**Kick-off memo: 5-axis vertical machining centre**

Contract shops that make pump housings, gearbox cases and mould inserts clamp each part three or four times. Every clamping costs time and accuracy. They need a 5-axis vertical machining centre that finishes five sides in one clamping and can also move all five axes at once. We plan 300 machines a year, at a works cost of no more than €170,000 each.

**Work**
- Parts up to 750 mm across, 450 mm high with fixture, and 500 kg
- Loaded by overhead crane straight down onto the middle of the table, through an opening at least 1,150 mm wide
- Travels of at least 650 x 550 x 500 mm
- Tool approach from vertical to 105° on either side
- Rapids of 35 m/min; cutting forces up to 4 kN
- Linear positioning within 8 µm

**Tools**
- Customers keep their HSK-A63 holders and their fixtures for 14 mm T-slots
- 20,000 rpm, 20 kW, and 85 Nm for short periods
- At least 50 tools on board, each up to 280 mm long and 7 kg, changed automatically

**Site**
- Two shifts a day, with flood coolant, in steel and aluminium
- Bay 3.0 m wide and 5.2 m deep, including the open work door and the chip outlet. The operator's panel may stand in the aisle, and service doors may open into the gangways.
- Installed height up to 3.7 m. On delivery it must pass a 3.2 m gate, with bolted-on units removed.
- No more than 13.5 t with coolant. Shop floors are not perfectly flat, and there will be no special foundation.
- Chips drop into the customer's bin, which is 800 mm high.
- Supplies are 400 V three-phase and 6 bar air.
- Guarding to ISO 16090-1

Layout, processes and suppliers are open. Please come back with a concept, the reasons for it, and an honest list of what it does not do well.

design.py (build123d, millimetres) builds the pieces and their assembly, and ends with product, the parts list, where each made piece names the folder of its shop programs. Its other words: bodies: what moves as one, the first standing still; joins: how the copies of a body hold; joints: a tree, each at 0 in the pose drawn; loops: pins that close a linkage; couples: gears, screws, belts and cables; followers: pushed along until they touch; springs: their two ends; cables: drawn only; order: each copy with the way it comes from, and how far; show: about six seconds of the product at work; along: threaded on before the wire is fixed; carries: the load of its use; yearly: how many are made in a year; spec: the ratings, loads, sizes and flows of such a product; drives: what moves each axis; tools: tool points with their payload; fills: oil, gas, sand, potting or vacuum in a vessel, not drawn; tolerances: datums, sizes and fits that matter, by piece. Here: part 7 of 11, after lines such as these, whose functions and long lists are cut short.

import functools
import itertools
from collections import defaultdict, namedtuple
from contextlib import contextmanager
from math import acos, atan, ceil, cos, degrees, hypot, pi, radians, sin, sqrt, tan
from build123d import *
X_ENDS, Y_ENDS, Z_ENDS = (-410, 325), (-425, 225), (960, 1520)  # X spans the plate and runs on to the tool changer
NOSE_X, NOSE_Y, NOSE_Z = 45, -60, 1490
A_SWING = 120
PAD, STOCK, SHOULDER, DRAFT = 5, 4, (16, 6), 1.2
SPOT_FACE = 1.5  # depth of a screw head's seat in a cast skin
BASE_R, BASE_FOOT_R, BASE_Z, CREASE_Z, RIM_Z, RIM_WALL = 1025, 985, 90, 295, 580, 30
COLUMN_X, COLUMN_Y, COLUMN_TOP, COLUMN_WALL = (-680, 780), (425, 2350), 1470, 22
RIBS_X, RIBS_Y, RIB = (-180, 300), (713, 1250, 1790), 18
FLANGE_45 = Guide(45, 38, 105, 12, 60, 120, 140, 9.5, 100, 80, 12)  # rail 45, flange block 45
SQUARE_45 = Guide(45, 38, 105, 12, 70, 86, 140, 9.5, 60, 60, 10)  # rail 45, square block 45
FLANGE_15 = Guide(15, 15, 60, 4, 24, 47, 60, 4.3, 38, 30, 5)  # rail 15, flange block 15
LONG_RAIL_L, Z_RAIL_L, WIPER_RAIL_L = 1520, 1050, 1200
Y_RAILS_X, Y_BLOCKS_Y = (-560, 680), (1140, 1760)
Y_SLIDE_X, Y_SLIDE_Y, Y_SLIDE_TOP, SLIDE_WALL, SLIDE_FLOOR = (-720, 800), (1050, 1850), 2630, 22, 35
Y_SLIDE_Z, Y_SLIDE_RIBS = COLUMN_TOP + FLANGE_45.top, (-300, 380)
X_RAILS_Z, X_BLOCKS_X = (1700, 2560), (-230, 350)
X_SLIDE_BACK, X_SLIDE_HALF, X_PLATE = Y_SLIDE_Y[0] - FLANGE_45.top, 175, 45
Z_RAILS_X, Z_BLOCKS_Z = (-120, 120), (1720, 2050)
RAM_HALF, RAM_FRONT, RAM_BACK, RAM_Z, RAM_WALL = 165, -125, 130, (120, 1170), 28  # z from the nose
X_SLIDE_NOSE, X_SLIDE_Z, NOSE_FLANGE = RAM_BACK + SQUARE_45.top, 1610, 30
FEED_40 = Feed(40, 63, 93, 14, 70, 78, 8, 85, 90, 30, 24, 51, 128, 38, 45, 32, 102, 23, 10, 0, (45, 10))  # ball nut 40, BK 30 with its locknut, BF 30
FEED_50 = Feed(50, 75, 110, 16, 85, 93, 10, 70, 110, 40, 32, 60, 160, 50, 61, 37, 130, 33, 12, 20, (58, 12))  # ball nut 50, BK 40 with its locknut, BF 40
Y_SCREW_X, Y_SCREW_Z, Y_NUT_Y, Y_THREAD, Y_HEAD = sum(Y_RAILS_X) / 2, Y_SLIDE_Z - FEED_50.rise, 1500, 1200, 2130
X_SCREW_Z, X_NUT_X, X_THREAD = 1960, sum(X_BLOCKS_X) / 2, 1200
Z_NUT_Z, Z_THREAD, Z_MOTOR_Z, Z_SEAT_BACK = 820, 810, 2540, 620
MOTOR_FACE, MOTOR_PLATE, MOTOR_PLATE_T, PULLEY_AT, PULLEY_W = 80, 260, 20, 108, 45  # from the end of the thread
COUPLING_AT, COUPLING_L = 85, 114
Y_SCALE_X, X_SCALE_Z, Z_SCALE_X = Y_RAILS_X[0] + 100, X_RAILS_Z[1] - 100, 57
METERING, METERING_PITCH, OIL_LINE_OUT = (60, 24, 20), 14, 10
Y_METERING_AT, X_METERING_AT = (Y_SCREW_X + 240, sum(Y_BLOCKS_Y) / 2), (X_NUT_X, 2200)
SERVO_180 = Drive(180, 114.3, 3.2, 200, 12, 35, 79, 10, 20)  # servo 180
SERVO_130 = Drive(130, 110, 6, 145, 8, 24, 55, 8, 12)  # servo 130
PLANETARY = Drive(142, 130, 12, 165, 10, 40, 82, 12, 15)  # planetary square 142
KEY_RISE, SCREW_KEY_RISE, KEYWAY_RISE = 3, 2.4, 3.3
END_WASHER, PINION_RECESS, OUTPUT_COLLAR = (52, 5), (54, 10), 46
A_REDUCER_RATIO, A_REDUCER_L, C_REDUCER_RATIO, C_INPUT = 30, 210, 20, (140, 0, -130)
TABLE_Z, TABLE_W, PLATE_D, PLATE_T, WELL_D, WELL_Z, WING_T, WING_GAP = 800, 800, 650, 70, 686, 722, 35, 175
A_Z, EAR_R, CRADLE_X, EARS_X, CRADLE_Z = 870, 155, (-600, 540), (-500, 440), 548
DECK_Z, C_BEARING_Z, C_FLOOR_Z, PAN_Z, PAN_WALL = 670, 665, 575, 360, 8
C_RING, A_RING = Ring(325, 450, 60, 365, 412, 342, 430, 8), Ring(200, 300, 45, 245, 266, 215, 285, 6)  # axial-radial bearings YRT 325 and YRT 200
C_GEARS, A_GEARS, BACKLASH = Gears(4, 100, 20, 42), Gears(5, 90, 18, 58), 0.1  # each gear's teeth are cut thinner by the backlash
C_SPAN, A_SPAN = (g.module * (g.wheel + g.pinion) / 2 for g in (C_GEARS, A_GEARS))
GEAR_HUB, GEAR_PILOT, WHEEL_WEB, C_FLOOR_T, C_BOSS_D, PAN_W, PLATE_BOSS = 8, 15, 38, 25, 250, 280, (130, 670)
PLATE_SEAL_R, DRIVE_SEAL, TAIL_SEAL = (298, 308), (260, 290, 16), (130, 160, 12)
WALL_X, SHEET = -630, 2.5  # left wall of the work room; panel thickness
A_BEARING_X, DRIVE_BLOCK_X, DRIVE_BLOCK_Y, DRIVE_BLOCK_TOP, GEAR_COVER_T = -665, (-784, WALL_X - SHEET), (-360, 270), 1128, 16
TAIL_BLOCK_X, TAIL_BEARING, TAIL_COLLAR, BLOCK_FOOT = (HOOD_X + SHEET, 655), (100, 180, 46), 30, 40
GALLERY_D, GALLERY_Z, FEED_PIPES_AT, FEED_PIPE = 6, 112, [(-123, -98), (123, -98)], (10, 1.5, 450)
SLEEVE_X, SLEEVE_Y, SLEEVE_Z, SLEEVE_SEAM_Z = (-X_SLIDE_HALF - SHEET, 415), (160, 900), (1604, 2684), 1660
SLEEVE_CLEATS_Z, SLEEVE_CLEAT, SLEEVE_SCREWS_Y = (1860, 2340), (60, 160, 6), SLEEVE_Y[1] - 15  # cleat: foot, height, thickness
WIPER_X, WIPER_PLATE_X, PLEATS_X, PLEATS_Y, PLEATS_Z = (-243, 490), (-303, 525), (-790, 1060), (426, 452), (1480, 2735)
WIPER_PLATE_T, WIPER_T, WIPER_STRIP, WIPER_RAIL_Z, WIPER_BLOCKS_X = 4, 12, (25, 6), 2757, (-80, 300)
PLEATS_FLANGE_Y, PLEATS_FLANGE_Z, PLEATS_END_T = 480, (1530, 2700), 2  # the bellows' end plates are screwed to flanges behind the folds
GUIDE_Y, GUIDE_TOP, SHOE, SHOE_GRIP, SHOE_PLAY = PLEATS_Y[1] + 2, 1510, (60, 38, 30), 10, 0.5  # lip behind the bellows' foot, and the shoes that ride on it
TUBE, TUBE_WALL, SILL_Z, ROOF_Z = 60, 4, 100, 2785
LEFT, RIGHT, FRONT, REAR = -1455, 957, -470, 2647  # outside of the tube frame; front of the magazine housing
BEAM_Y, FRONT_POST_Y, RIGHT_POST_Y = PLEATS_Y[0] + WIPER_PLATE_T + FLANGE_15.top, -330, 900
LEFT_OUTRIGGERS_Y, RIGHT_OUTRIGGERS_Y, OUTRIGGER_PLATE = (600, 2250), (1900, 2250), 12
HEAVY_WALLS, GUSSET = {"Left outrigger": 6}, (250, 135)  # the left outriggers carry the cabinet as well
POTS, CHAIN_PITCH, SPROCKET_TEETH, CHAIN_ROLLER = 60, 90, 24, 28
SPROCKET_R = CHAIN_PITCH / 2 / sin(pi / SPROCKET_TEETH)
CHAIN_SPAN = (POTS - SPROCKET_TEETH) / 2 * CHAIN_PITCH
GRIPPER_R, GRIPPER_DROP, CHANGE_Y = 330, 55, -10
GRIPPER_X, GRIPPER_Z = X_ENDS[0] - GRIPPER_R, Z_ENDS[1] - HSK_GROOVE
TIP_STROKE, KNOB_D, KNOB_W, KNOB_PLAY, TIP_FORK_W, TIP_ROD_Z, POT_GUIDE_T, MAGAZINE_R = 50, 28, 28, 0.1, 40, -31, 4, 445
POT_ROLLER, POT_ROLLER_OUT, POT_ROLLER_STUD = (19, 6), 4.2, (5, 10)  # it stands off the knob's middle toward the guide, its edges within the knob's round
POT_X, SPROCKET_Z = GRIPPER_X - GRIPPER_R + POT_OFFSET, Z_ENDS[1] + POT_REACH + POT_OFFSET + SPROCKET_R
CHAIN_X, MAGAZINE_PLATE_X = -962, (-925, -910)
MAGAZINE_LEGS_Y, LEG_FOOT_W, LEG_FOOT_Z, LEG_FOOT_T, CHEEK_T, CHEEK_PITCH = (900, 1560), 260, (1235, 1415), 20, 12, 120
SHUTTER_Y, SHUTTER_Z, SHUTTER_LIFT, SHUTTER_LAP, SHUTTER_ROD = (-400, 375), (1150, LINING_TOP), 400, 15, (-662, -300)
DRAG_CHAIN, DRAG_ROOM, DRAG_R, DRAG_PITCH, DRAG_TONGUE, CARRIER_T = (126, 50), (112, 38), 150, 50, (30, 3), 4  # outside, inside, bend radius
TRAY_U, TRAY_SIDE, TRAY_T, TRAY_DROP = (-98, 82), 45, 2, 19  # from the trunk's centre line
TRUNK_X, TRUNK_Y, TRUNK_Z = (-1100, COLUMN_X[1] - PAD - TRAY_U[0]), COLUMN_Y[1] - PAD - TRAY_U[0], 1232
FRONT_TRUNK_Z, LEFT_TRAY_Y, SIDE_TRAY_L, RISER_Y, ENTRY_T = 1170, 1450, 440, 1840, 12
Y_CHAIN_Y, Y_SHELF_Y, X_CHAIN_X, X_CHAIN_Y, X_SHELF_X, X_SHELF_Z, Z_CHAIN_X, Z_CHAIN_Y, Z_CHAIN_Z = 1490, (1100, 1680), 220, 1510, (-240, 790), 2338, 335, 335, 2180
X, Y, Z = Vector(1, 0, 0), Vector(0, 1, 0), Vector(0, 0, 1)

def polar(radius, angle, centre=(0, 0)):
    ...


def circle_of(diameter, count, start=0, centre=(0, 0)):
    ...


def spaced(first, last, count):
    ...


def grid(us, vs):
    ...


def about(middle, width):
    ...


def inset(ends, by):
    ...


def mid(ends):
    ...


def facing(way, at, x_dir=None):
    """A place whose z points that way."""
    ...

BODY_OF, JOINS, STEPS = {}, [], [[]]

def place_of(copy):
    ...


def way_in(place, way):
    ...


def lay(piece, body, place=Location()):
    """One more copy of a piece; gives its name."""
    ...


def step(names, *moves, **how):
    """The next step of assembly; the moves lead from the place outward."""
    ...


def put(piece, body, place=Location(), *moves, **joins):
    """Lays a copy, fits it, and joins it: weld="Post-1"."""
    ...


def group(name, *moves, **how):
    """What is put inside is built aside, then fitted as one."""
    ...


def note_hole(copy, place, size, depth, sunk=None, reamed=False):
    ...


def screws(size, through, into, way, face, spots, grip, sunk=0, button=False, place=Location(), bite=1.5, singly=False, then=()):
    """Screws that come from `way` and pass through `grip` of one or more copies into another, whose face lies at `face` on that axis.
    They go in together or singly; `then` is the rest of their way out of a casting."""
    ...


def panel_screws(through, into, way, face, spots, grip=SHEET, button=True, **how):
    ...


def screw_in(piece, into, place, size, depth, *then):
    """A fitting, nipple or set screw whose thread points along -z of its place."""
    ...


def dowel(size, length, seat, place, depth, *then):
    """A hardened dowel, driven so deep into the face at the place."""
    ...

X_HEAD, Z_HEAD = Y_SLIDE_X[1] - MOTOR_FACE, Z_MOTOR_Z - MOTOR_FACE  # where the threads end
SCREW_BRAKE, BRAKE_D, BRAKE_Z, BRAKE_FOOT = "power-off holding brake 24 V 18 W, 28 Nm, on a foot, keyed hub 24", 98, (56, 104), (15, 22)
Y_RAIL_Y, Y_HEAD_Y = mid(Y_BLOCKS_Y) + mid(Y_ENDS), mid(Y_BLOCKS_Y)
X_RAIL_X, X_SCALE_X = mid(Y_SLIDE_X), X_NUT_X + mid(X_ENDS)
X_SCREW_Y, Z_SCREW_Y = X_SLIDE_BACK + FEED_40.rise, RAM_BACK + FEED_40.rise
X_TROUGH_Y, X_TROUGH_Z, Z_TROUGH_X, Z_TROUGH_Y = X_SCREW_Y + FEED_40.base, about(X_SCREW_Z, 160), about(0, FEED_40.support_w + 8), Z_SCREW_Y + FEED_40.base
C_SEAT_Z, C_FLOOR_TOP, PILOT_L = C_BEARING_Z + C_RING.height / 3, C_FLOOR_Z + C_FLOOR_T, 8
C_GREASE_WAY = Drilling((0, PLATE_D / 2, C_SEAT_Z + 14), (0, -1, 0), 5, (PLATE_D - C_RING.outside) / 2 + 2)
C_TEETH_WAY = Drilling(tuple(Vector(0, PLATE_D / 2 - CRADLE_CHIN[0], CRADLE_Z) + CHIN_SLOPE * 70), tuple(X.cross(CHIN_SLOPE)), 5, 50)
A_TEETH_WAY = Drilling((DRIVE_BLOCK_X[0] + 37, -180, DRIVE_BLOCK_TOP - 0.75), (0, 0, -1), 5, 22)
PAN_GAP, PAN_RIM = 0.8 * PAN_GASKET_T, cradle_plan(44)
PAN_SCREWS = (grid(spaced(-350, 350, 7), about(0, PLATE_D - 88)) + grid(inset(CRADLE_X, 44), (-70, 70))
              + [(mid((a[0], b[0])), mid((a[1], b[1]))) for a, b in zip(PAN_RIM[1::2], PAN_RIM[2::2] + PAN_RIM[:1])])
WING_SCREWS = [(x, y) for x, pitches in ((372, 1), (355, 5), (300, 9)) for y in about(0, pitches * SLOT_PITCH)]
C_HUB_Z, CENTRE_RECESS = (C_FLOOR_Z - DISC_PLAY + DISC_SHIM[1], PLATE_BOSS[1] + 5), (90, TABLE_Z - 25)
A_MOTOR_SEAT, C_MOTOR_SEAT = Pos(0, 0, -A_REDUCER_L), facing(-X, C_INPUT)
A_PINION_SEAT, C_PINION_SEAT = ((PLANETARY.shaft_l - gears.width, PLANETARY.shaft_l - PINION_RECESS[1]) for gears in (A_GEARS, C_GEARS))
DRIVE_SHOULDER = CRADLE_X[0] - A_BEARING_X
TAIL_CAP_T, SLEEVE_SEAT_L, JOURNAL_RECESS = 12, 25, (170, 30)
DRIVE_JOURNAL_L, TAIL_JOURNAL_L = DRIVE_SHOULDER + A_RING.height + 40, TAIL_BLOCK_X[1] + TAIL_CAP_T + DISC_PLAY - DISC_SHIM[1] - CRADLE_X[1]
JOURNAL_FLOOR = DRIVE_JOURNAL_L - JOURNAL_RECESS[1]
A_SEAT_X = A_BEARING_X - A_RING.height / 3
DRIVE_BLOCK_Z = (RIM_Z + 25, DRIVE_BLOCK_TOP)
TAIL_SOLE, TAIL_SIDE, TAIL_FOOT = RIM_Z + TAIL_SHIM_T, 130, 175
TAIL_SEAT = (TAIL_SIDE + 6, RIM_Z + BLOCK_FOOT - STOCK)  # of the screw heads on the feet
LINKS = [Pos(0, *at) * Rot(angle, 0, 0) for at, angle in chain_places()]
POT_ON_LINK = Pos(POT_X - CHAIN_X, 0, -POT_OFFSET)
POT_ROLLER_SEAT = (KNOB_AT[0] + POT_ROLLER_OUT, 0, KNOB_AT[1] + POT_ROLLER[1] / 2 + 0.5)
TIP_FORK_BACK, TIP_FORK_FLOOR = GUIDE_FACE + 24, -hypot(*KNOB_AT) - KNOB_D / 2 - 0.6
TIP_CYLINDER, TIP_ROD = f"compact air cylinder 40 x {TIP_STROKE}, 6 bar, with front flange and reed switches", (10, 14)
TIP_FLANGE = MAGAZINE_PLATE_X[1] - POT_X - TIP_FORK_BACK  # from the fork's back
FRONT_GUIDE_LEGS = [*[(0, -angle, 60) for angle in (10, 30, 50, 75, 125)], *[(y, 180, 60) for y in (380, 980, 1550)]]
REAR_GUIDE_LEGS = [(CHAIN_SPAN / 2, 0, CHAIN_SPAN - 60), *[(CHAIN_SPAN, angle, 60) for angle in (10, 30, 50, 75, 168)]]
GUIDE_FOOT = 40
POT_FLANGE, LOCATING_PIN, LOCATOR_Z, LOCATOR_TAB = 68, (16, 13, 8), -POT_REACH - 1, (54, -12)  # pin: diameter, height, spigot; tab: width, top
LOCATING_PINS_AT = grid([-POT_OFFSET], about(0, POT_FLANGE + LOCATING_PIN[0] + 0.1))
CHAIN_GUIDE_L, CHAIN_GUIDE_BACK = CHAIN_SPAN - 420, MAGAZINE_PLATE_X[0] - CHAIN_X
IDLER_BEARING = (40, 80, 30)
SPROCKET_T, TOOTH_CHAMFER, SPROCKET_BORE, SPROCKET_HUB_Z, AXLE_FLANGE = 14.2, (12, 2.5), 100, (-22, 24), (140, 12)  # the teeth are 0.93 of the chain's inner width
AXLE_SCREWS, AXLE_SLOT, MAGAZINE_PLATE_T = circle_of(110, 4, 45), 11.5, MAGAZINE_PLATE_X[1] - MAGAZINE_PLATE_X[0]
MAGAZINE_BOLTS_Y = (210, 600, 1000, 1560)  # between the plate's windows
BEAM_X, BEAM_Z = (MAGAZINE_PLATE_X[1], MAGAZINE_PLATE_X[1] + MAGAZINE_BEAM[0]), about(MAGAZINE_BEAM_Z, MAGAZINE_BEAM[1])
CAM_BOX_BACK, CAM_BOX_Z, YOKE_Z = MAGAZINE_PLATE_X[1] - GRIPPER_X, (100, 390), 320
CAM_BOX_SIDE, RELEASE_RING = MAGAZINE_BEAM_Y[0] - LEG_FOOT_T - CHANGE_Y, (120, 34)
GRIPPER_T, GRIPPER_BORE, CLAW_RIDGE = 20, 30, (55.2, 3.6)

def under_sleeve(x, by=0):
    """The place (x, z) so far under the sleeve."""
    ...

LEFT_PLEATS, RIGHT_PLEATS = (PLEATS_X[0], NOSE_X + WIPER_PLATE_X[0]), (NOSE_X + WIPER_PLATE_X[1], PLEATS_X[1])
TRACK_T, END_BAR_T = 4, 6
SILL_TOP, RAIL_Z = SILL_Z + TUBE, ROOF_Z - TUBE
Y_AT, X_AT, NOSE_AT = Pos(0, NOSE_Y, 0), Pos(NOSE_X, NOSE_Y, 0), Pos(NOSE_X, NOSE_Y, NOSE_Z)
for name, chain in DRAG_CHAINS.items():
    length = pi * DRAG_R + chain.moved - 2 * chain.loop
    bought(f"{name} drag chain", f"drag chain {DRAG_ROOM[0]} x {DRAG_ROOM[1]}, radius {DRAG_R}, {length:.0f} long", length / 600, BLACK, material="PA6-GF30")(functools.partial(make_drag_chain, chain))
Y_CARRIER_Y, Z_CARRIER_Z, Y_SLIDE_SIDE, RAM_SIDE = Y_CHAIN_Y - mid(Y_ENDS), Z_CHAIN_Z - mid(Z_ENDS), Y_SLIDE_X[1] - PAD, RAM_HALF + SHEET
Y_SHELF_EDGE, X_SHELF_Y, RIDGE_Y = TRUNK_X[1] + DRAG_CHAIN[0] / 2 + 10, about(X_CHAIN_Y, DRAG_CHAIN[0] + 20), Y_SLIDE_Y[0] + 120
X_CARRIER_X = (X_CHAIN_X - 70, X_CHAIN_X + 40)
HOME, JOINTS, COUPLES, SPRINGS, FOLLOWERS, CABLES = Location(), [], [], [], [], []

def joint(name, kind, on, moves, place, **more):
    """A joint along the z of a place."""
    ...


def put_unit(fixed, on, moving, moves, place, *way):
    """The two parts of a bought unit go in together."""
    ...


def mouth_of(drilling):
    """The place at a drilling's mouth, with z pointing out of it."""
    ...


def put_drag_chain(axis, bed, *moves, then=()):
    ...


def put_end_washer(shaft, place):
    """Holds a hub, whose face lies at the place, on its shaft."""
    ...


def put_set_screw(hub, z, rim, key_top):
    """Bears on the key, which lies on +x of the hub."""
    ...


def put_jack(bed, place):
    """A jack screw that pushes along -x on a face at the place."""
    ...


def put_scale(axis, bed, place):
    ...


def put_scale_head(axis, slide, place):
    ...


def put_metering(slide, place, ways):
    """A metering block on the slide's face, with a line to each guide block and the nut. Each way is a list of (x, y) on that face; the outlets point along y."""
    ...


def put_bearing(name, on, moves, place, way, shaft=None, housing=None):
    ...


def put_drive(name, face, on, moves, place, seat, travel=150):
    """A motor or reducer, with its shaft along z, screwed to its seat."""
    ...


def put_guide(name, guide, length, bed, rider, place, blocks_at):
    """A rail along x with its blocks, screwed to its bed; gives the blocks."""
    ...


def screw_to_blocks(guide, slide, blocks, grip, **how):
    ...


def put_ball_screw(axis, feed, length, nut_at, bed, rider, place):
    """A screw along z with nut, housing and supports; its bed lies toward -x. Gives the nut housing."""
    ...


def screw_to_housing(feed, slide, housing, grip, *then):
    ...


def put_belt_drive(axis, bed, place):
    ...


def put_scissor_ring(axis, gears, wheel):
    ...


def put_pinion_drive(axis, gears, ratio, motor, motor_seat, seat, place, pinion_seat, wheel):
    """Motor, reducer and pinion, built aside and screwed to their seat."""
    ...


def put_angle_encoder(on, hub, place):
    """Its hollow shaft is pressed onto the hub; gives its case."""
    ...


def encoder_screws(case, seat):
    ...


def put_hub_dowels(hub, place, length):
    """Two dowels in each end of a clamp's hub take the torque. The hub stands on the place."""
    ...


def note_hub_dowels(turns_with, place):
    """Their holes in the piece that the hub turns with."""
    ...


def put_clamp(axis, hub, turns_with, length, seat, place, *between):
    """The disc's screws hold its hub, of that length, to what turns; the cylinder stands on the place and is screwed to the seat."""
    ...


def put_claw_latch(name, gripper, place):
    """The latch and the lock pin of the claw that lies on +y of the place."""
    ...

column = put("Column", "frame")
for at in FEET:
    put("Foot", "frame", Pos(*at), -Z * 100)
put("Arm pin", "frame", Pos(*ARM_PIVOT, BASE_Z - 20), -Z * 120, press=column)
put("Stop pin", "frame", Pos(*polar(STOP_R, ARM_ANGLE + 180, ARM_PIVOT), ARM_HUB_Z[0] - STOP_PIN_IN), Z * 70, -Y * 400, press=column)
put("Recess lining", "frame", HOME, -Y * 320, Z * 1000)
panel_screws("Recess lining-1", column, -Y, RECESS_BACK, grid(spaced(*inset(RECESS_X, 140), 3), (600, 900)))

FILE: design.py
# ---- Table
DRIVE_END, TAIL_END, C_HUB_AT = facing(-X, (CRADLE_X[0], 0, A_Z)), facing(X, (CRADLE_X[1], 0, A_Z)), facing(-Z, (0, 0, C_HUB_Z[1]))
shim = put("Tail shim", "frame", HOME, Z * 100)
with group("Table", Z * 1300):
    cradle = put("Cradle", "cradle")
    screw_in("Grease nipple", cradle, mouth_of(C_GREASE_WAY), 6, 8)
    put("Plate seal", "cradle", HOME, Z * 60, glue=cradle)
    with group("C hub with encoder", Z * 450):  # pressed on the bench, so that no force goes through the encoder's bearings
        hub = put("C hub", "plate")
        put_hub_dowels(hub, C_HUB_AT, C_HUB_Z[1] - C_HUB_Z[0])
        encoder = put_angle_encoder("cradle", hub, Pos(0, 0, C_FLOOR_TOP))
    encoder_screws(encoder, cradle)
    with group("Plate", Z * 450):
        plate = put("Rotary plate", "plate")
        note_hub_dowels(plate, C_HUB_AT)
        nut_ring = put("C nut ring", "cradle", Pos(0, 0, C_SEAT_Z + C_RING.height / 3), -Z * 80)
        outer, inner = put_bearing("C bearing", "cradle", "plate", Pos(0, 0, C_BEARING_Z), -Z * 80)
        wheel = put("C gear", "plate", facing(-Z, (0, 0, C_BEARING_Z)), -Z * 80)
        screws(C_RING.bolt, [wheel, inner], plate, -Z, C_BEARING_Z + C_RING.height, circle_of(C_RING.inner_circle, 12), C_RING.height + WHEEL_WEB)
        put_scissor_ring("C", C_GEARS, wheel)
    screws(C_RING.bolt, [cradle, outer], nut_ring, -Z, C_SEAT_Z + C_RING.height / 3, circle_of(C_RING.outer_circle, 12, 180)[1:], C_SEAT_Z + C_RING.height / 3 - DECK_Z, bite=1.2)  # none over the pinion
    put_clamp("C", hub, plate, C_HUB_Z[1] - C_HUB_Z[0], cradle, facing(-Z, (0, 0, C_FLOOR_Z)))
    put_pinion_drive("C", C_GEARS, C_REDUCER_RATIO, SERVO_130, C_MOTOR_SEAT, cradle, Pos(-C_SPAN, 0, C_FLOOR_Z), C_PINION_SEAT, wheel)
    screw_in("Grease tube", cradle, mouth_of(C_TEETH_WAY), 6, 8)
    gasket = put("Pan gasket", "cradle", HOME, -Z * 220)
    pan = put("Cradle pan", "cradle", Pos(0, 0, -PAN_GAP), -Z * 220)
    screws(6, [pan, gasket], cradle, -Z, CRADLE_Z, PAN_SCREWS, PAN_WALL + PAN_GAP, SPOT_FACE)
    for side in (0, 180):
        wing = put("Table wing", "cradle", Rot(0, 0, side), Z * 300)
        screws(12, wing, cradle, Z, TABLE_Z - WING_T, WING_SCREWS, WING_T, 13, place=Rot(0, 0, side))

    journal = put("Drive journal", "cradle", DRIVE_END, -X * 60)
    screws(16, journal, cradle, Z, -PILOT_L, circle_of(140, 6), JOURNAL_FLOOR + PILOT_L, place=DRIVE_END)
    encoder_sleeve = put("Encoder sleeve", "cradle", DRIVE_END, -X * 60, press=journal)
    with group("Drive block with seal", -X * 260):
        drive_block = put("Drive block", "frame")
        put("Drive seal", "frame", facing(X, (DRIVE_BLOCK_X[1] - DRIVE_SEAL[2], 0, A_Z)), X * 30, press=drive_block)
    outer, inner = put_bearing("A bearing", "frame", "cradle", DRIVE_END * Pos(0, 0, DRIVE_SHOULDER), -X * 200)
    screws(A_RING.bolt, outer, drive_block, -X, A_SEAT_X, circle_of(A_RING.outer_circle, 16, 0, (0, A_Z)), A_RING.height / 3)
    wheel = put("A gear", "cradle", DRIVE_END * Pos(0, 0, DRIVE_SHOULDER + A_RING.height), -X * 150)
    screws(A_RING.bolt, [wheel, inner], journal, Z, DRIVE_SHOULDER, circle_of(A_RING.inner_circle, 24), A_RING.height + WHEEL_WEB, place=DRIVE_END)
    put_scissor_ring("A", A_GEARS, wheel)
    cover = put("Gear cover", "frame", HOME, -X * 60)
    screws(10, cover, drive_block, -X, DRIVE_BLOCK_X[0], grid(inset(DRIVE_BLOCK_Y, 15), spaced(*inset(DRIVE_BLOCK_Z, 30), 4)), GEAR_COVER_T)
    put_pinion_drive("A", A_GEARS, A_REDUCER_RATIO, SERVO_180, A_MOTOR_SEAT, cover, facing(X, (DRIVE_BLOCK_X[0] - GEAR_COVER_T, -A_SPAN, A_Z)), A_PINION_SEAT, wheel)
    encoder_screws(put_angle_encoder("frame", encoder_sleeve, facing(-X, (DRIVE_BLOCK_X[0] - GEAR_COVER_T, 0, A_Z))), cover)
    screw_in("Grease tube", drive_block, mouth_of(A_TEETH_WAY), 6, 8)

    with group("Tail journal with dowels", X * 60):
        journal = put("Tail journal", "cradle", TAIL_END)
        put_hub_dowels(journal, TAIL_END * Pos(0, 0, 1 - PILOT_L), TAIL_JOURNAL_L + PILOT_L - 1)
        note_hub_dowels(cradle, TAIL_END * Pos(0, 0, -PILOT_L))
    with group("Tail block with seal", X * 150):
        tail_block = put("Tail block", "frame")
        put("Tail seal", "frame", facing(-X, (TAIL_BLOCK_X[0] + TAIL_SEAL[2], 0, A_Z)), -X * 30, press=tail_block)
    put_bearing("Tail bearing", "frame", "cradle", TAIL_END * Pos(0, 0, TAIL_COLLAR), X * 120, journal, tail_block)
    put("Tail spacer", "cradle", TAIL_END * Pos(0, 0, TAIL_COLLAR + TAIL_BEARING[2]), X * 80)
    cap = put("Tail cap", "frame", facing(X, (TAIL_BLOCK_X[1], 0, A_Z)), X * 80)
    put_clamp("A", journal, cradle, TAIL_JOURNAL_L + PILOT_L, tail_block, place_of(cap) * Pos(0, 0, TAIL_CAP_T), cap)
DRIVE_BOLTS_Y, TAIL_BOLTS_Y = inset(DRIVE_BLOCK_Y, -36), about(0, 2 * TAIL_FOOT - 46)
screws(20, drive_block, column, Z, RIM_Z, grid(inset(DRIVE_BLOCK_X, 38), DRIVE_BOLTS_Y), BLOCK_FOOT, 5)
screws(16, [tail_block, shim], column, Z, RIM_Z, grid(inset(TAIL_BLOCK_X, 26), TAIL_BOLTS_Y), TAIL_SEAT[1] - RIM_Z)
# Two dowels a block keep the tilt axis along X: once it is aligned, their holes are reamed through block, shim and column together
for through, spots, top in (([drive_block], grid([mid(DRIVE_BLOCK_X)], DRIVE_BOLTS_Y), RIM_Z + BLOCK_FOOT), ([tail_block, shim], grid([mid(TAIL_BLOCK_X)], TAIL_BOLTS_Y), TAIL_SEAT[1])):
    for at in spots:
        dowel(12, 60, column, Pos(*at, RIM_Z), 24)
        for copy in through:
            note_hole(copy, Pos(*at, top), 12, top - RIM_Z + 1, reamed=True)
joint("a axis", "hinge", "frame", "cradle", facing(X, (0, 0, A_Z)), range=[-A_SWING, A_SWING])
joint("c axis", "hinge", "cradle", "plate", Pos(0, 0, TABLE_Z))

# ---- Y axis
blocks = [copy for x in Y_RAILS_X for copy in put_guide("Slide", FLANGE_45, LONG_RAIL_L, column, "y slide", facing(Z, (x, Y_RAIL_Y, COLUMN_TOP), Y), [NOSE_Y + y - Y_RAIL_Y for y in Y_BLOCKS_Y])]
put_scale("Slide", column, facing(Z, (Y_SCALE_X, Y_RAIL_Y, COLUMN_TOP), Y))
Y_FEED_AT = facing(Y, (Y_SCREW_X, Y_HEAD, Y_SCREW_Z), Z)
housing = put_ball_screw("Y", FEED_50, Y_THREAD, NOSE_Y + Y_NUT_Y - Y_HEAD, column, "y slide", Y_FEED_AT)
coupling = put("Coupling", "y screw", Y_FEED_AT * Pos(0, 0, COUPLING_AT), Y * 200, press="Y screw-1")
bracket = put("Y motor bracket", "frame", HOME, Y * 60)

screws(12, bracket, column, Y, COLUMN_Y[1], grid(about(Y_SCREW_X, 240), (Y_SCREW_Z - 110, Y_SCREW_Z - 20)), MOTOR_PLATE_T)
_, shaft = put_drive("Y motor", SERVO_180, "frame", "y screw", facing(-Y, (Y_SCREW_X, COLUMN_Y[1] + MOTOR_PLATE_T, Y_SCREW_Z), Z), bracket)
JOINS.append([coupling, shaft, "press"])
for z, key_top in ((25, FEED_50.end / 2 + SCREW_KEY_RISE), (COUPLING_L - 20, SERVO_180.shaft / 2 + KEY_RISE)):
    put_set_screw(coupling, z, 40, key_top)
with group("Y slide with fittings", Z * 300):
    y_slide = put("Y slide", "y slide", Y_AT)
    put_scale_head("Slide", y_slide, Y_AT * facing(Z, (Y_SCALE_X, Y_HEAD_Y, COLUMN_TOP), Y))
    reach, nut = (Y_BLOCKS_Y[1] - Y_BLOCKS_Y[0] - FLANGE_45.block_l) / 2, (Y_SCREW_X + FEED_50.housing_w / 2 - Y_METERING_AT[0], Y_METERING_AT[1] - Y_NUT_Y)
    ways = [[(outlet, side * 150), (x - Y_METERING_AT[0], side * 150), (x - Y_METERING_AT[0], side * reach)] for x, outlet in zip(Y_RAILS_X, (0, METERING_PITCH)) for side in (-1, 1)]
    put_metering(y_slide, Y_AT * facing(-Z, (*Y_METERING_AT, Y_SLIDE_Z)), [*ways, [(-METERING_PITCH, nut[1]), (nut[0] + 26, nut[1]), (nut[0] + 26, nut[1], FEED_50.rise), (*nut, FEED_50.rise)]])
for copy, (side, to_window) in zip(blocks, grid((-X, X), (Y, -Y))):
    screw_to_blocks(FLANGE_45, y_slide, [copy], SLIDE_FLOOR, then=(Z * 45, to_window * 110, side * 400))
screw_to_housing(FEED_50, y_slide, housing, SLIDE_FLOOR)
joint("y axis", "slide", "frame", "y slide", facing(Y, (Y_SCREW_X, NOSE_Y + Y_NUT_Y, Y_SLIDE_Z)), range=[end - NOSE_Y for end in Y_ENDS])

# ---- Track of the pleated covers
with group("Track with end bars", Z * 200):
    track = put("Bellows track", "frame")
    for x in (PLEATS_X[0] - END_BAR_T, PLEATS_X[1]):
        put("Bellows end bar", "frame", Pos(x, 0), Z * 50, weld=track)
panel_screws(track, column, Z, COLUMN_TOP, grid(spaced(-620, 740, 5), [PLEATS_Y[0] + 10]), TRACK_T)

# ---- X axis
blocks = [copy for z in X_RAILS_Z for copy in put_guide("Slide", FLANGE_45, LONG_RAIL_L, y_slide, "x slide", Y_AT * facing(-Y, (X_RAIL_X, Y_SLIDE_Y[0], z)), [NOSE_X + x - X_RAIL_X for x in X_BLOCKS_X])]
put_scale("Slide", y_slide, Y_AT * facing(-Y, (X_SCALE_X, Y_SLIDE_Y[0], X_SCALE_Z)))
X_FEED_AT = Y_AT * facing(X, (X_HEAD, X_SCREW_Y, X_SCREW_Z), -Y)
housing = put_ball_screw("X", FEED_40, X_THREAD, NOSE_X + X_NUT_X - X_HEAD, y_slide, "x slide", X_FEED_AT)
put_belt_drive("X", y_slide, X_FEED_AT)
with group("X slide with fittings", -Y * 1800):
    x_slide = put("X slide", "x slide", X_AT)
    put_scale_head("Slide", x_slide, X_AT * facing(-Y, (X_NUT_X, Y_SLIDE_Y[0], X_SCALE_Z)))
    reach, nut = (X_BLOCKS_X[1] - X_BLOCKS_X[0] - FLANGE_45.block_l) / 2, X_METERING_AT[1] - X_SCREW_Z - FEED_40.housing_w / 2
    ways = [[(side * METERING_PITCH, level / 6), (side * 150, level / 6), (side * 150, level), (side * reach, level)] for level in (X_METERING_AT[1] - z for z in X_RAILS_Z) for side in (-1, 1)]
    put_metering(x_slide, X_AT * facing(Y, (X_METERING_AT[0], X_SLIDE_BACK, X_METERING_AT[1])), [*ways, [(0, nut - 26), (0, nut - 26, FEED_40.rise), (0, nut, FEED_40.rise)]])
    reach = (Z_BLOCKS_Z[1] - Z_BLOCKS_Z[0] - SQUARE_45.block_l) / 2
    for x in Z_RAILS_X:
        put_metering(x_slide, X_AT * facing(-Y, (x, X_SLIDE_NOSE, mid(Z_BLOCKS_Z))), [[(0, -reach)], [(0, reach)]])
screw_to_blocks(FLANGE_45, x_slide, blocks, X_PLATE)
screw_to_housing(FEED_40, x_slide, housing, X_PLATE, -Y * 250, X * 600)
joint("x axis", "slide", "y slide", "x slide", X_AT * facing(X, (X_NUT_X, X_SLIDE_BACK, X_SCREW_Z)), range=[end - NOSE_X for end in X_ENDS])

# ---- Z axis
put_scale("Z", x_slide, X_AT * facing(-Y, (Z_SCALE_X, Z_TROUGH_Y, Z_NUT_Z + mid(Z_ENDS)), Z))
Z_FEED_AT = X_AT * facing(Z, (0, Z_SCREW_Y, Z_HEAD), -Y)
housing = put_ball_screw("Z", FEED_40, Z_THREAD, NOSE_Z + Z_NUT_Z - Z_HEAD, x_slide, "ram", Z_FEED_AT)
brake, brake_hub = put_unit("Z brake case", "x slide", "Z brake hub", "z screw", Z_FEED_AT, Z * 150)
JOINS.append([brake_hub, "Z screw-1", "press"])
screws(8, brake, x_slide, X, -FEED_40.base, grid(about(0, FEED_40.support_w - 15), [BRAKE_Z[0] + BRAKE_FOOT[1] / 2]), BRAKE_FOOT[0], place=Z_FEED_AT)
put_belt_drive("Z", x_slide, Z_FEED_AT)
with group("Ram with rails", -Y * 900):
    ram = put("Ram", "ram", NOSE_AT)
    for at in FEED_PIPES_AT:
        put("Feed pipe", "ram", NOSE_AT * Pos(*at, RAM_Z[0]), -Z * 500, glue=ram)  # with retaining compound
    put_scale_head("Z", ram, NOSE_AT * facing(-Y, (Z_SCALE_X, Z_TROUGH_Y, Z_NUT_Z), Z))
    blocks = [copy for x in Z_RAILS_X for copy in put_guide("Ram", SQUARE_45, Z_RAIL_L, ram, "x slide", NOSE_AT * facing(Y, (x, RAM_BACK, mid(RAM_Z)), Z), [z - NOSE_Z - mid(RAM_Z) for z in Z_BLOCKS_Z])]
screw_to_blocks(SQUARE_45, x_slide, blocks, NOSE_FLANGE)
screw_to_housing(FEED_40, ram, housing, RAM_WALL)
joint("z axis", "slide", "x slide", "ram", X_AT * Pos(0, X_SLIDE_NOSE, mid(Z_BLOCKS_Z)), range=[end - NOSE_Z for end in Z_ENDS])

# ---- Magazine and tool changer
CHAIN_AT = Pos(CHAIN_X, CHANGE_Y, SPROCKET_Z)
IDLER_AT, DRIVER_AT = (CHAIN_AT * facing(X, (0, y, 0)) for y in (0, CHAIN_SPAN))
GRIPPER_AT = Pos(GRIPPER_X, CHANGE_Y, GRIPPER_Z)
POT_AT = CHAIN_AT * LINKS[0] * POT_ON_LINK
TIPPER_AT = POT_AT * facing(X, (TIP_FORK_BACK, 0, TIP_ROD_Z))
with group("Magazine", -X * 900):
    carrier = put("Magazine plate", "frame")
    with group("Magazine frame", X * 300):
        magazine_beam, magazine_feet = put("Magazine beam", "frame"), []
        cam_box_plate = put("Cam box plate", "frame", HOME, -Y * 50, weld=magazine_beam)
        for middle in MAGAZINE_LEGS_Y:
            cheeks = [put("Magazine cheek", "frame", Pos(0, y), X * 100, weld=magazine_beam) for y in about(middle, CHEEK_PITCH)]
            magazine_feet.append(put("Magazine foot", "frame", Pos(0, middle), X * 50, weld=cheeks))
    screws(10, carrier, magazine_beam, -X, MAGAZINE_PLATE_X[1], grid(MAGAZINE_BOLTS_Y, (BEAM_Z[0] + 55, BEAM_Z[1] - 30)), MAGAZINE_PLATE_T, bite=1)
    _, shaft = put_drive("Chain motor", PLANETARY, "frame", "driver", DRIVER_AT * facing(-Z, (0, 0, MAGAZINE_PLATE_X[1] - CHAIN_X), -X), carrier)
    axle = put("Idler axle", "frame", IDLER_AT, -X * 60)
    for at in AXLE_SCREWS:  # a thick washer bridges each slot
        washer = put("End washer", "frame", IDLER_AT * Pos(*at, MAGAZINE_PLATE_X[1] - CHAIN_X), X * 30)
        screws(8, washer, axle, Z, MAGAZINE_PLATE_X[0] - CHAIN_X, [at], MAGAZINE_PLATE_T + END_WASHER[1], place=IDLER_AT, bite=1)
    put_jack(carrier, facing(-X, (MAGAZINE_PLATE_X[0], CHANGE_Y + AXLE_FLANGE[0] / 2, SPROCKET_Z)))
    with group("Idler hub with bearing", -X * 80):
        idler_hub = put("Idler hub", "idler", IDLER_AT)
        put_bearing("Idler bearing", "idler", "frame", IDLER_AT * Pos(0, 0, -IDLER_BEARING[2] / 2), X * 60, axle, idler_hub)
        put("Idler circlip", "idler", IDLER_AT * Pos(0, 0, IDLER_BEARING[2] / 2), X * 20, snap=idler_hub)
    put_end_washer(axle, IDLER_AT * facing(-Z, (0, 0, -IDLER_BEARING[2] / 2)))
    for hub in (put("Drive hub", "driver", DRIVER_AT * Rot(0, 0, 180), -X * 80), idler_hub):
        screws(8, put("Sprocket", BODY_OF[hub], place_of(hub), -X * 80), hub, -Z, SPROCKET_T / 2, circle_of(125, 6, 30), SPROCKET_T, place=place_of(hub))
    put_end_washer(shaft, DRIVER_AT * facing(-Z, (0, 0, SPROCKET_HUB_Z[0])))
    for z, turn in ((-SPROCKET_R, 0), (SPROCKET_R, 0), (SPROCKET_R, 180)):  # under both runs, and over the upper one against the tools' overhang
        place = CHAIN_AT * Pos(0, CHAIN_SPAN / 2, z) * Rot(turn, 0, 0)
        screws(8, put("Chain guide", "frame", place, -X * 100), carrier, -X, CHAIN_GUIDE_BACK, grid(spaced(-550, 450, 3), [-35]), CHAIN_GUIDE_BACK + 7, 10, place=place, bite=1.3)
    chain = lay("Chain", "frame", CHAIN_AT)
    step([chain], in_place="wound")
    for name, legs in (("Front pot guide", FRONT_GUIDE_LEGS), ("Rear pot guide", REAR_GUIDE_LEGS)):
        feet = [polar(MAGAZINE_R - GUIDE_FOOT + 12, angle - 90, (CHANGE_Y + y, SPROCKET_Z))
                for middle, angle, width in legs for y in (spaced(*about(middle, width - 80), 7) if width > CHAIN_PITCH else [middle])]
        screws(6, carrier, put(name, "frame", CHAIN_AT, -X * 150), X, MAGAZINE_PLATE_X[0], feet, MAGAZINE_PLATE_T, bite=0.8)
    pots = []
    for k, link in enumerate(LINKS):  # the first stands at the change point
        place = CHAIN_AT * link * POT_ON_LINK
        pots.append(put("Pot", "frame" if k else "pot", place, -X * 100))
        put("Pot pin", "frame", place * facing(Y, (0, -20, 0)), way_in(place, Y) * 42, -X * 100, press=chain)
    for out, row in itertools.groupby(pots, lambda pot: way_in(place_of(pot), -Z)):
        seats = {pot: place_of(pot) * facing(-Z, POT_ROLLER_SEAT) for pot in row}
        step([lay("Pot roller", BODY_OF[pot], seat) for pot, seat in seats.items()], out * 35)
        for pot, seat in seats.items():
            note_hole(pot, seat, POT_ROLLER_STUD[0], POT_ROLLER_STUD[1] + 2)
    with group("Pot locator with pins", -Z * 60):
        locator = put("Pot locator", "frame", POT_AT)
        for at in LOCATING_PINS_AT:
            put("Locating pin", "frame", POT_AT * Pos(*at, LOCATOR_Z), Z * 20, weld=locator)
    panel_screws(locator, carrier, -X, MAGAZINE_PLATE_X[0] - POT_X, grid(about(0, LOCATOR_TAB[0] - 16), (LOCATOR_TAB[1] - 8, LOCATOR_Z + 13)), POT_GUIDE_T, place=POT_AT, then=(-X * 50, -Z * 120))
    note_hole(put("Tipping fork", "tipper", POT_AT, -Z * 60), TIPPER_AT, TIP_ROD[0], TIP_ROD[1] + 2)
    case, _ = put_unit("Tipping cylinder", "frame", "Tipping rod", "tipper", TIPPER_AT, X * 140)
    screws(6, case, carrier, Z, TIP_FLANGE, grid((-38, 38), [0]), 10, place=TIPPER_AT)
    case, shaft = lay("Cam box case", "frame", GRIPPER_AT), lay("Cam box shaft", "gripper", GRIPPER_AT)
    step([case, shaft, lay("Cam box quill", "quill", GRIPPER_AT * Pos(0, 0, 28)), lay("Cam box yoke", "quill", GRIPPER_AT * Pos(0, 0, YOKE_Z))], X * 100)
    screws(12, case, carrier, X, CAM_BOX_BACK, grid([-150], inset(CAM_BOX_Z, 30)), 20, place=GRIPPER_AT, bite=1.2)
    screws(12, cam_box_plate, case, Y, CAM_BOX_SIDE, grid((-42, 25), inset(CAM_BOX_Z, 30)), LEG_FOOT_T, place=GRIPPER_AT)
    with group("Gripper with latches", -Z * 50):
        gripper = put("Gripper", "gripper", GRIPPER_AT)
        for name, side in (("rear", 0), ("front", 180)):
            put_claw_latch(name, gripper, GRIPPER_AT * Rot(0, 0, side))
    screws(8, gripper, shaft, -Z, GRIPPER_T / 2, circle_of(58, 4, 45), GRIPPER_T, place=GRIPPER_AT, bite=1.2)
for copy in magazine_feet:
    screws(16, copy, column, -X, COLUMN_X[0], grid(about(0, LEG_FOOT_W - 60), inset(LEG_FOOT_Z, 30)), LEG_FOOT_T, place=place_of(copy))
joint("magazine", "hinge", "frame", "driver", DRIVER_AT)
joint("idler", "hinge", "frame", "idler", IDLER_AT)
COUPLES.append({"follows": "idler", "drive": "magazine", "between": ["Sprocket-2", "Sprocket-1"], "belt": chain})
joint("pot tipper", "slide", "frame", "tipper", TIPPER_AT, range=[0, TIP_STROKE])
joint("pot", "hinge", "frame", "pot", POT_AT * facing(-Y, (0, 0, 0)), range=[0, 90])
joint("gripper lift", "slide", "frame", "quill", GRIPPER_AT, range=[-GRIPPER_DROP, 0])
joint("gripper turn", "hinge", "quill", "gripper", GRIPPER_AT, range=[0, 270], after={"shutter": SHUTTER_LIFT})

# ---- Sleeve of the X slide
sleeve_cleats = [put("Sleeve cleat", "x slide", X_AT * Pos(0, 0, z), X * 200) for z in SLEEVE_CLEATS_Z]
for copy in sleeve_cleats:
    screws(8, copy, x_slide, -Y, X_SLIDE_BACK - X_PLATE, grid([SLEEVE_X[1] - 40], about(0, 110)), SLEEVE_CLEAT[2], place=place_of(copy))
with group("Sleeve with lid", -Y * 1300):
    sleeve = put("Sleeve", "x slide", X_AT)
    lid = put("Sleeve lid", "x slide", X_AT, Z * 50, weld=sleeve)
    chain_cleat = put("Z chain cleat", "x slide", X_AT, -Y * 200, weld=lid)
panel_screws(sleeve, x_slide, -X, -X_SLIDE_HALF, grid([SLEEVE_SCREWS_Y], spaced(1660, 2480, 5)), place=X_AT)
for copy in sleeve_cleats:
    panel_screws(lid, copy, X, SLEEVE_X[1] - SHEET, grid([SLEEVE_SCREWS_Y], about(0, 110)), place=place_of(copy))

# ---- Tube frame
left_x, right_x, sill_z, rail_z = LEFT + TUBE / 2, RIGHT - TUBE / 2, SILL_Z + TUBE / 2, RAIL_Z + TUBE / 2
front_y, beam_y, right_y, rear_y = (y + TUBE / 2 for y in (FRONT_POST_Y, BEAM_Y, RIGHT_POST_Y, REAR - TUBE))
cleats = []
for name, way, start, plate_x, ys in (("Left outrigger", X, LEFT + TUBE, COLUMN_X[0] - OUTRIGGER_PLATE, LEFT_OUTRIGGERS_Y), ("Right outrigger", -X, RIGHT - TUBE, COLUMN_X[1], RIGHT_OUTRIGGERS_Y)):
    for k, y in enumerate(ys):
        place = facing(way, (start, y, sill_z))
        with group(f"{name} {k + 1} with plates", way * -900):
            tube = put(name, "frame", place * Pos(0, 0, OUTRIGGER_PLATE))
            plate = put("Outrigger plate", "frame", Pos(plate_x, y), way * 100, weld=tube)
            if name in HEAVY_WALLS:
                put("Outrigger gusset", "frame", Pos(plate_x, y, SILL_TOP), Z * 150, weld=[tube, plate])
            cleats.append((put("Outrigger cleat", "frame", place, way * -100, weld=tube), way))
        screws(12, plate, column, -way, COLUMN_X[way.X < 0], grid(about(y, 110), (SILL_Z + 85, SILL_Z + 180)), OUTRIGGER_PLATE)
with group("Frame", Z * 2900):
    left_sill = put("Left rail", "frame", facing(Y, (left_x, FRONT_POST_Y, sill_z)))
    left_posts = [put("Frame post", "frame", Pos(left_x, y, SILL_TOP), Z * 100, weld=left_sill) for y in (front_y, beam_y, rear_y)]
    left_rail = put("Left rail", "frame", facing(Y, (left_x, FRONT_POST_Y, rail_z)), Z * 100, weld=left_posts)
    beams = [put("Cross beam", "frame", facing(X, (LEFT + TUBE, y, rail_z)), X * 100, weld=left_rail) for y in (beam_y, rear_y)]
    right_rail = put("Right top rail", "frame", facing(Y, (right_x, BEAM_Y, rail_z)), X * 100, weld=beams)
    right_posts = [put("Frame post", "frame", Pos(right_x, y, SILL_TOP), -Z * 100, weld=right_rail) for y in (right_y, rear_y)]
    right_sill = put("Right sill", "frame", facing(Y, (right_x, RIGHT_POST_Y, sill_z)), -Z * 100, weld=right_posts)
for copy, way in cleats:
    screws(8, copy, (right_sill, left_sill)[way.X > 0], Z, 0, grid(about(0, 110), [0]), OUTRIGGER_PLATE, place=place_of(copy), bite=1)

# ---- Trays and drag chains
for name, place, screws_x in (("Long tray", Pos(mid(COLUMN_X), TRUNK_Y, TRUNK_Z), spaced(-600, 600, 3)), ("Short tray", facing(Z, (TRUNK_X[1], COLUMN_Y[1] - PAD - SIDE_TRAY_L / 2, TRUNK_Z), -Y), (-130, 130)),
                              ("Long tray", facing(Z, (COLUMN_X[0] + PAD + TRAY_U[0], LEFT_TRAY_Y, FRONT_TRUNK_Z), Y), [y - LEFT_TRAY_Y + 45 for y in RIBS_Y])):
    panel_screws(put(name, "frame", place, way_in(place, Y) * 800), column, Y, TRAY_U[0], grid(screws_x, [TRAY_SIDE - TRAY_DROP - 14]), TRAY_T, place=place, then=(Z * 25, way_in(place, Y) * 800))
with group("Y drag chain on its shelf", X * 300):
    shelf = put("Y chain shelf", "frame")
    put_drag_chain("Y", shelf, Z * 40, then=(Z * 40, X * 300))
screws(8, shelf, column, Z, COLUMN_TOP - PAD, grid([COLUMN_X[1] - 22], spaced(Y_SHELF_Y[0] + 80, Y_SHELF_Y[1] - 80, 3)), CARRIER_T, button=True, then=(Z * 25, X * 25, Y * 700, X * 300))
screws(8, put("Y chain carrier", "y slide", Y_AT, Y * 500), y_slide, X, Y_SLIDE_SIDE, grid(about(Y_CARRIER_Y - 20, 60), [Y_SLIDE_Z + 22]), CARRIER_T, button=True, place=Y_AT)
shelf = put("X chain shelf", "y slide", Y_AT, Z * 400)
screws(8, shelf, y_slide, Z, Y_SLIDE_TOP, grid(spaced(*inset(X_SHELF_X, 60), 4), [RIDGE_Y]), CARRIER_T, button=True, place=Y_AT, then=[X * 500])
put_drag_chain("X", shelf, Y * 300, then=[Y * 300])
screws(8, put("X chain carrier", "x slide", X_AT, Z * 100), x_slide, Z, Y_SLIDE_TOP, grid(inset(X_CARRIER_X, 20), [X_SLIDE_BACK - X_PLATE + 20]), CARRIER_T, button=True, place=X_AT)

# ---- Wiper plate and pleated covers
wiper_mid = mid(WIPER_BLOCKS_X) + mid(X_ENDS)
blocks = put_guide("Wiper", FLANGE_15, WIPER_RAIL_L, beams[0], "wiper", facing(-Y, (wiper_mid, BEAM_Y, WIPER_RAIL_Z)), [NOSE_X + x - wiper_mid for x in WIPER_BLOCKS_X])
WIPER_AT = Pos(NOSE_X, 0)
shoes = [put("Wiper shoe", "wiper", WIPER_AT * Pos(x, PLEATS_Y[0] + WIPER_PLATE_T, GUIDE_TOP - SHOE_GRIP), Z * 20, -Y * 1200) for x in inset(WIPER_PLATE_X, 50)]
wiper_plate = put("Wiper plate", "wiper", WIPER_AT, -Y * 1200)
screw_to_blocks(FLANGE_15, wiper_plate, blocks, WIPER_PLATE_T, button=True)
for copy in shoes:
    screws(5, copy, wiper_plate, Y, 0, grid(about(0, SHOE[0] - 24), [SHOE[2] - 9]), SHOE[1], 12, place=place_of(copy), bite=0.8, then=(Y * 40, X * 1500))
wiper_spots = [spot for x in spaced(*inset(SLEEVE_X, 10), 7) for spot in (under_sleeve(x, 16), (x, SLEEVE_Z[1] + 16))]
screws(5, put("Wiper", "wiper", WIPER_AT, -Y * 1200), wiper_plate, -Y, PLEATS_Y[0], wiper_spots, WIPER_STRIP[1], button=True, place=WIPER_AT, bite=0.8)
for name, xs, seats in (("Left bellows", LEFT_PLEATS, ("Bellows end bar-1", wiper_plate)), ("Right bellows", RIGHT_PLEATS, (wiper_plate, "Bellows end bar-2"))):
    pleats = put(name, "frame", HOME, -Y * 42, Z * 1400)
    for seat, way, x in zip(seats, (X, -X), xs):
        screws(5, pleats, seat, way, x, grid([PLEATS_FLANGE_Y - 12], spaced(*inset(PLEATS_FLANGE_Z, 60), 3)), PLEATS_END_T, button=True, bite=0.8, then=(Y * 70, Z * 1400))
joint("wiper", "slide", "frame", "wiper", facing(X, (NOSE_X + wiper_mid, PLEATS_Y[0], WIPER_RAIL_Z)), range=[end - NOSE_X for end in X_ENDS])
COUPLES.append({"follows": "wiper", "drive": "x axis", "ratio": 1, "between": ["Wiper-1", sleeve]})  # the sleeve takes it along
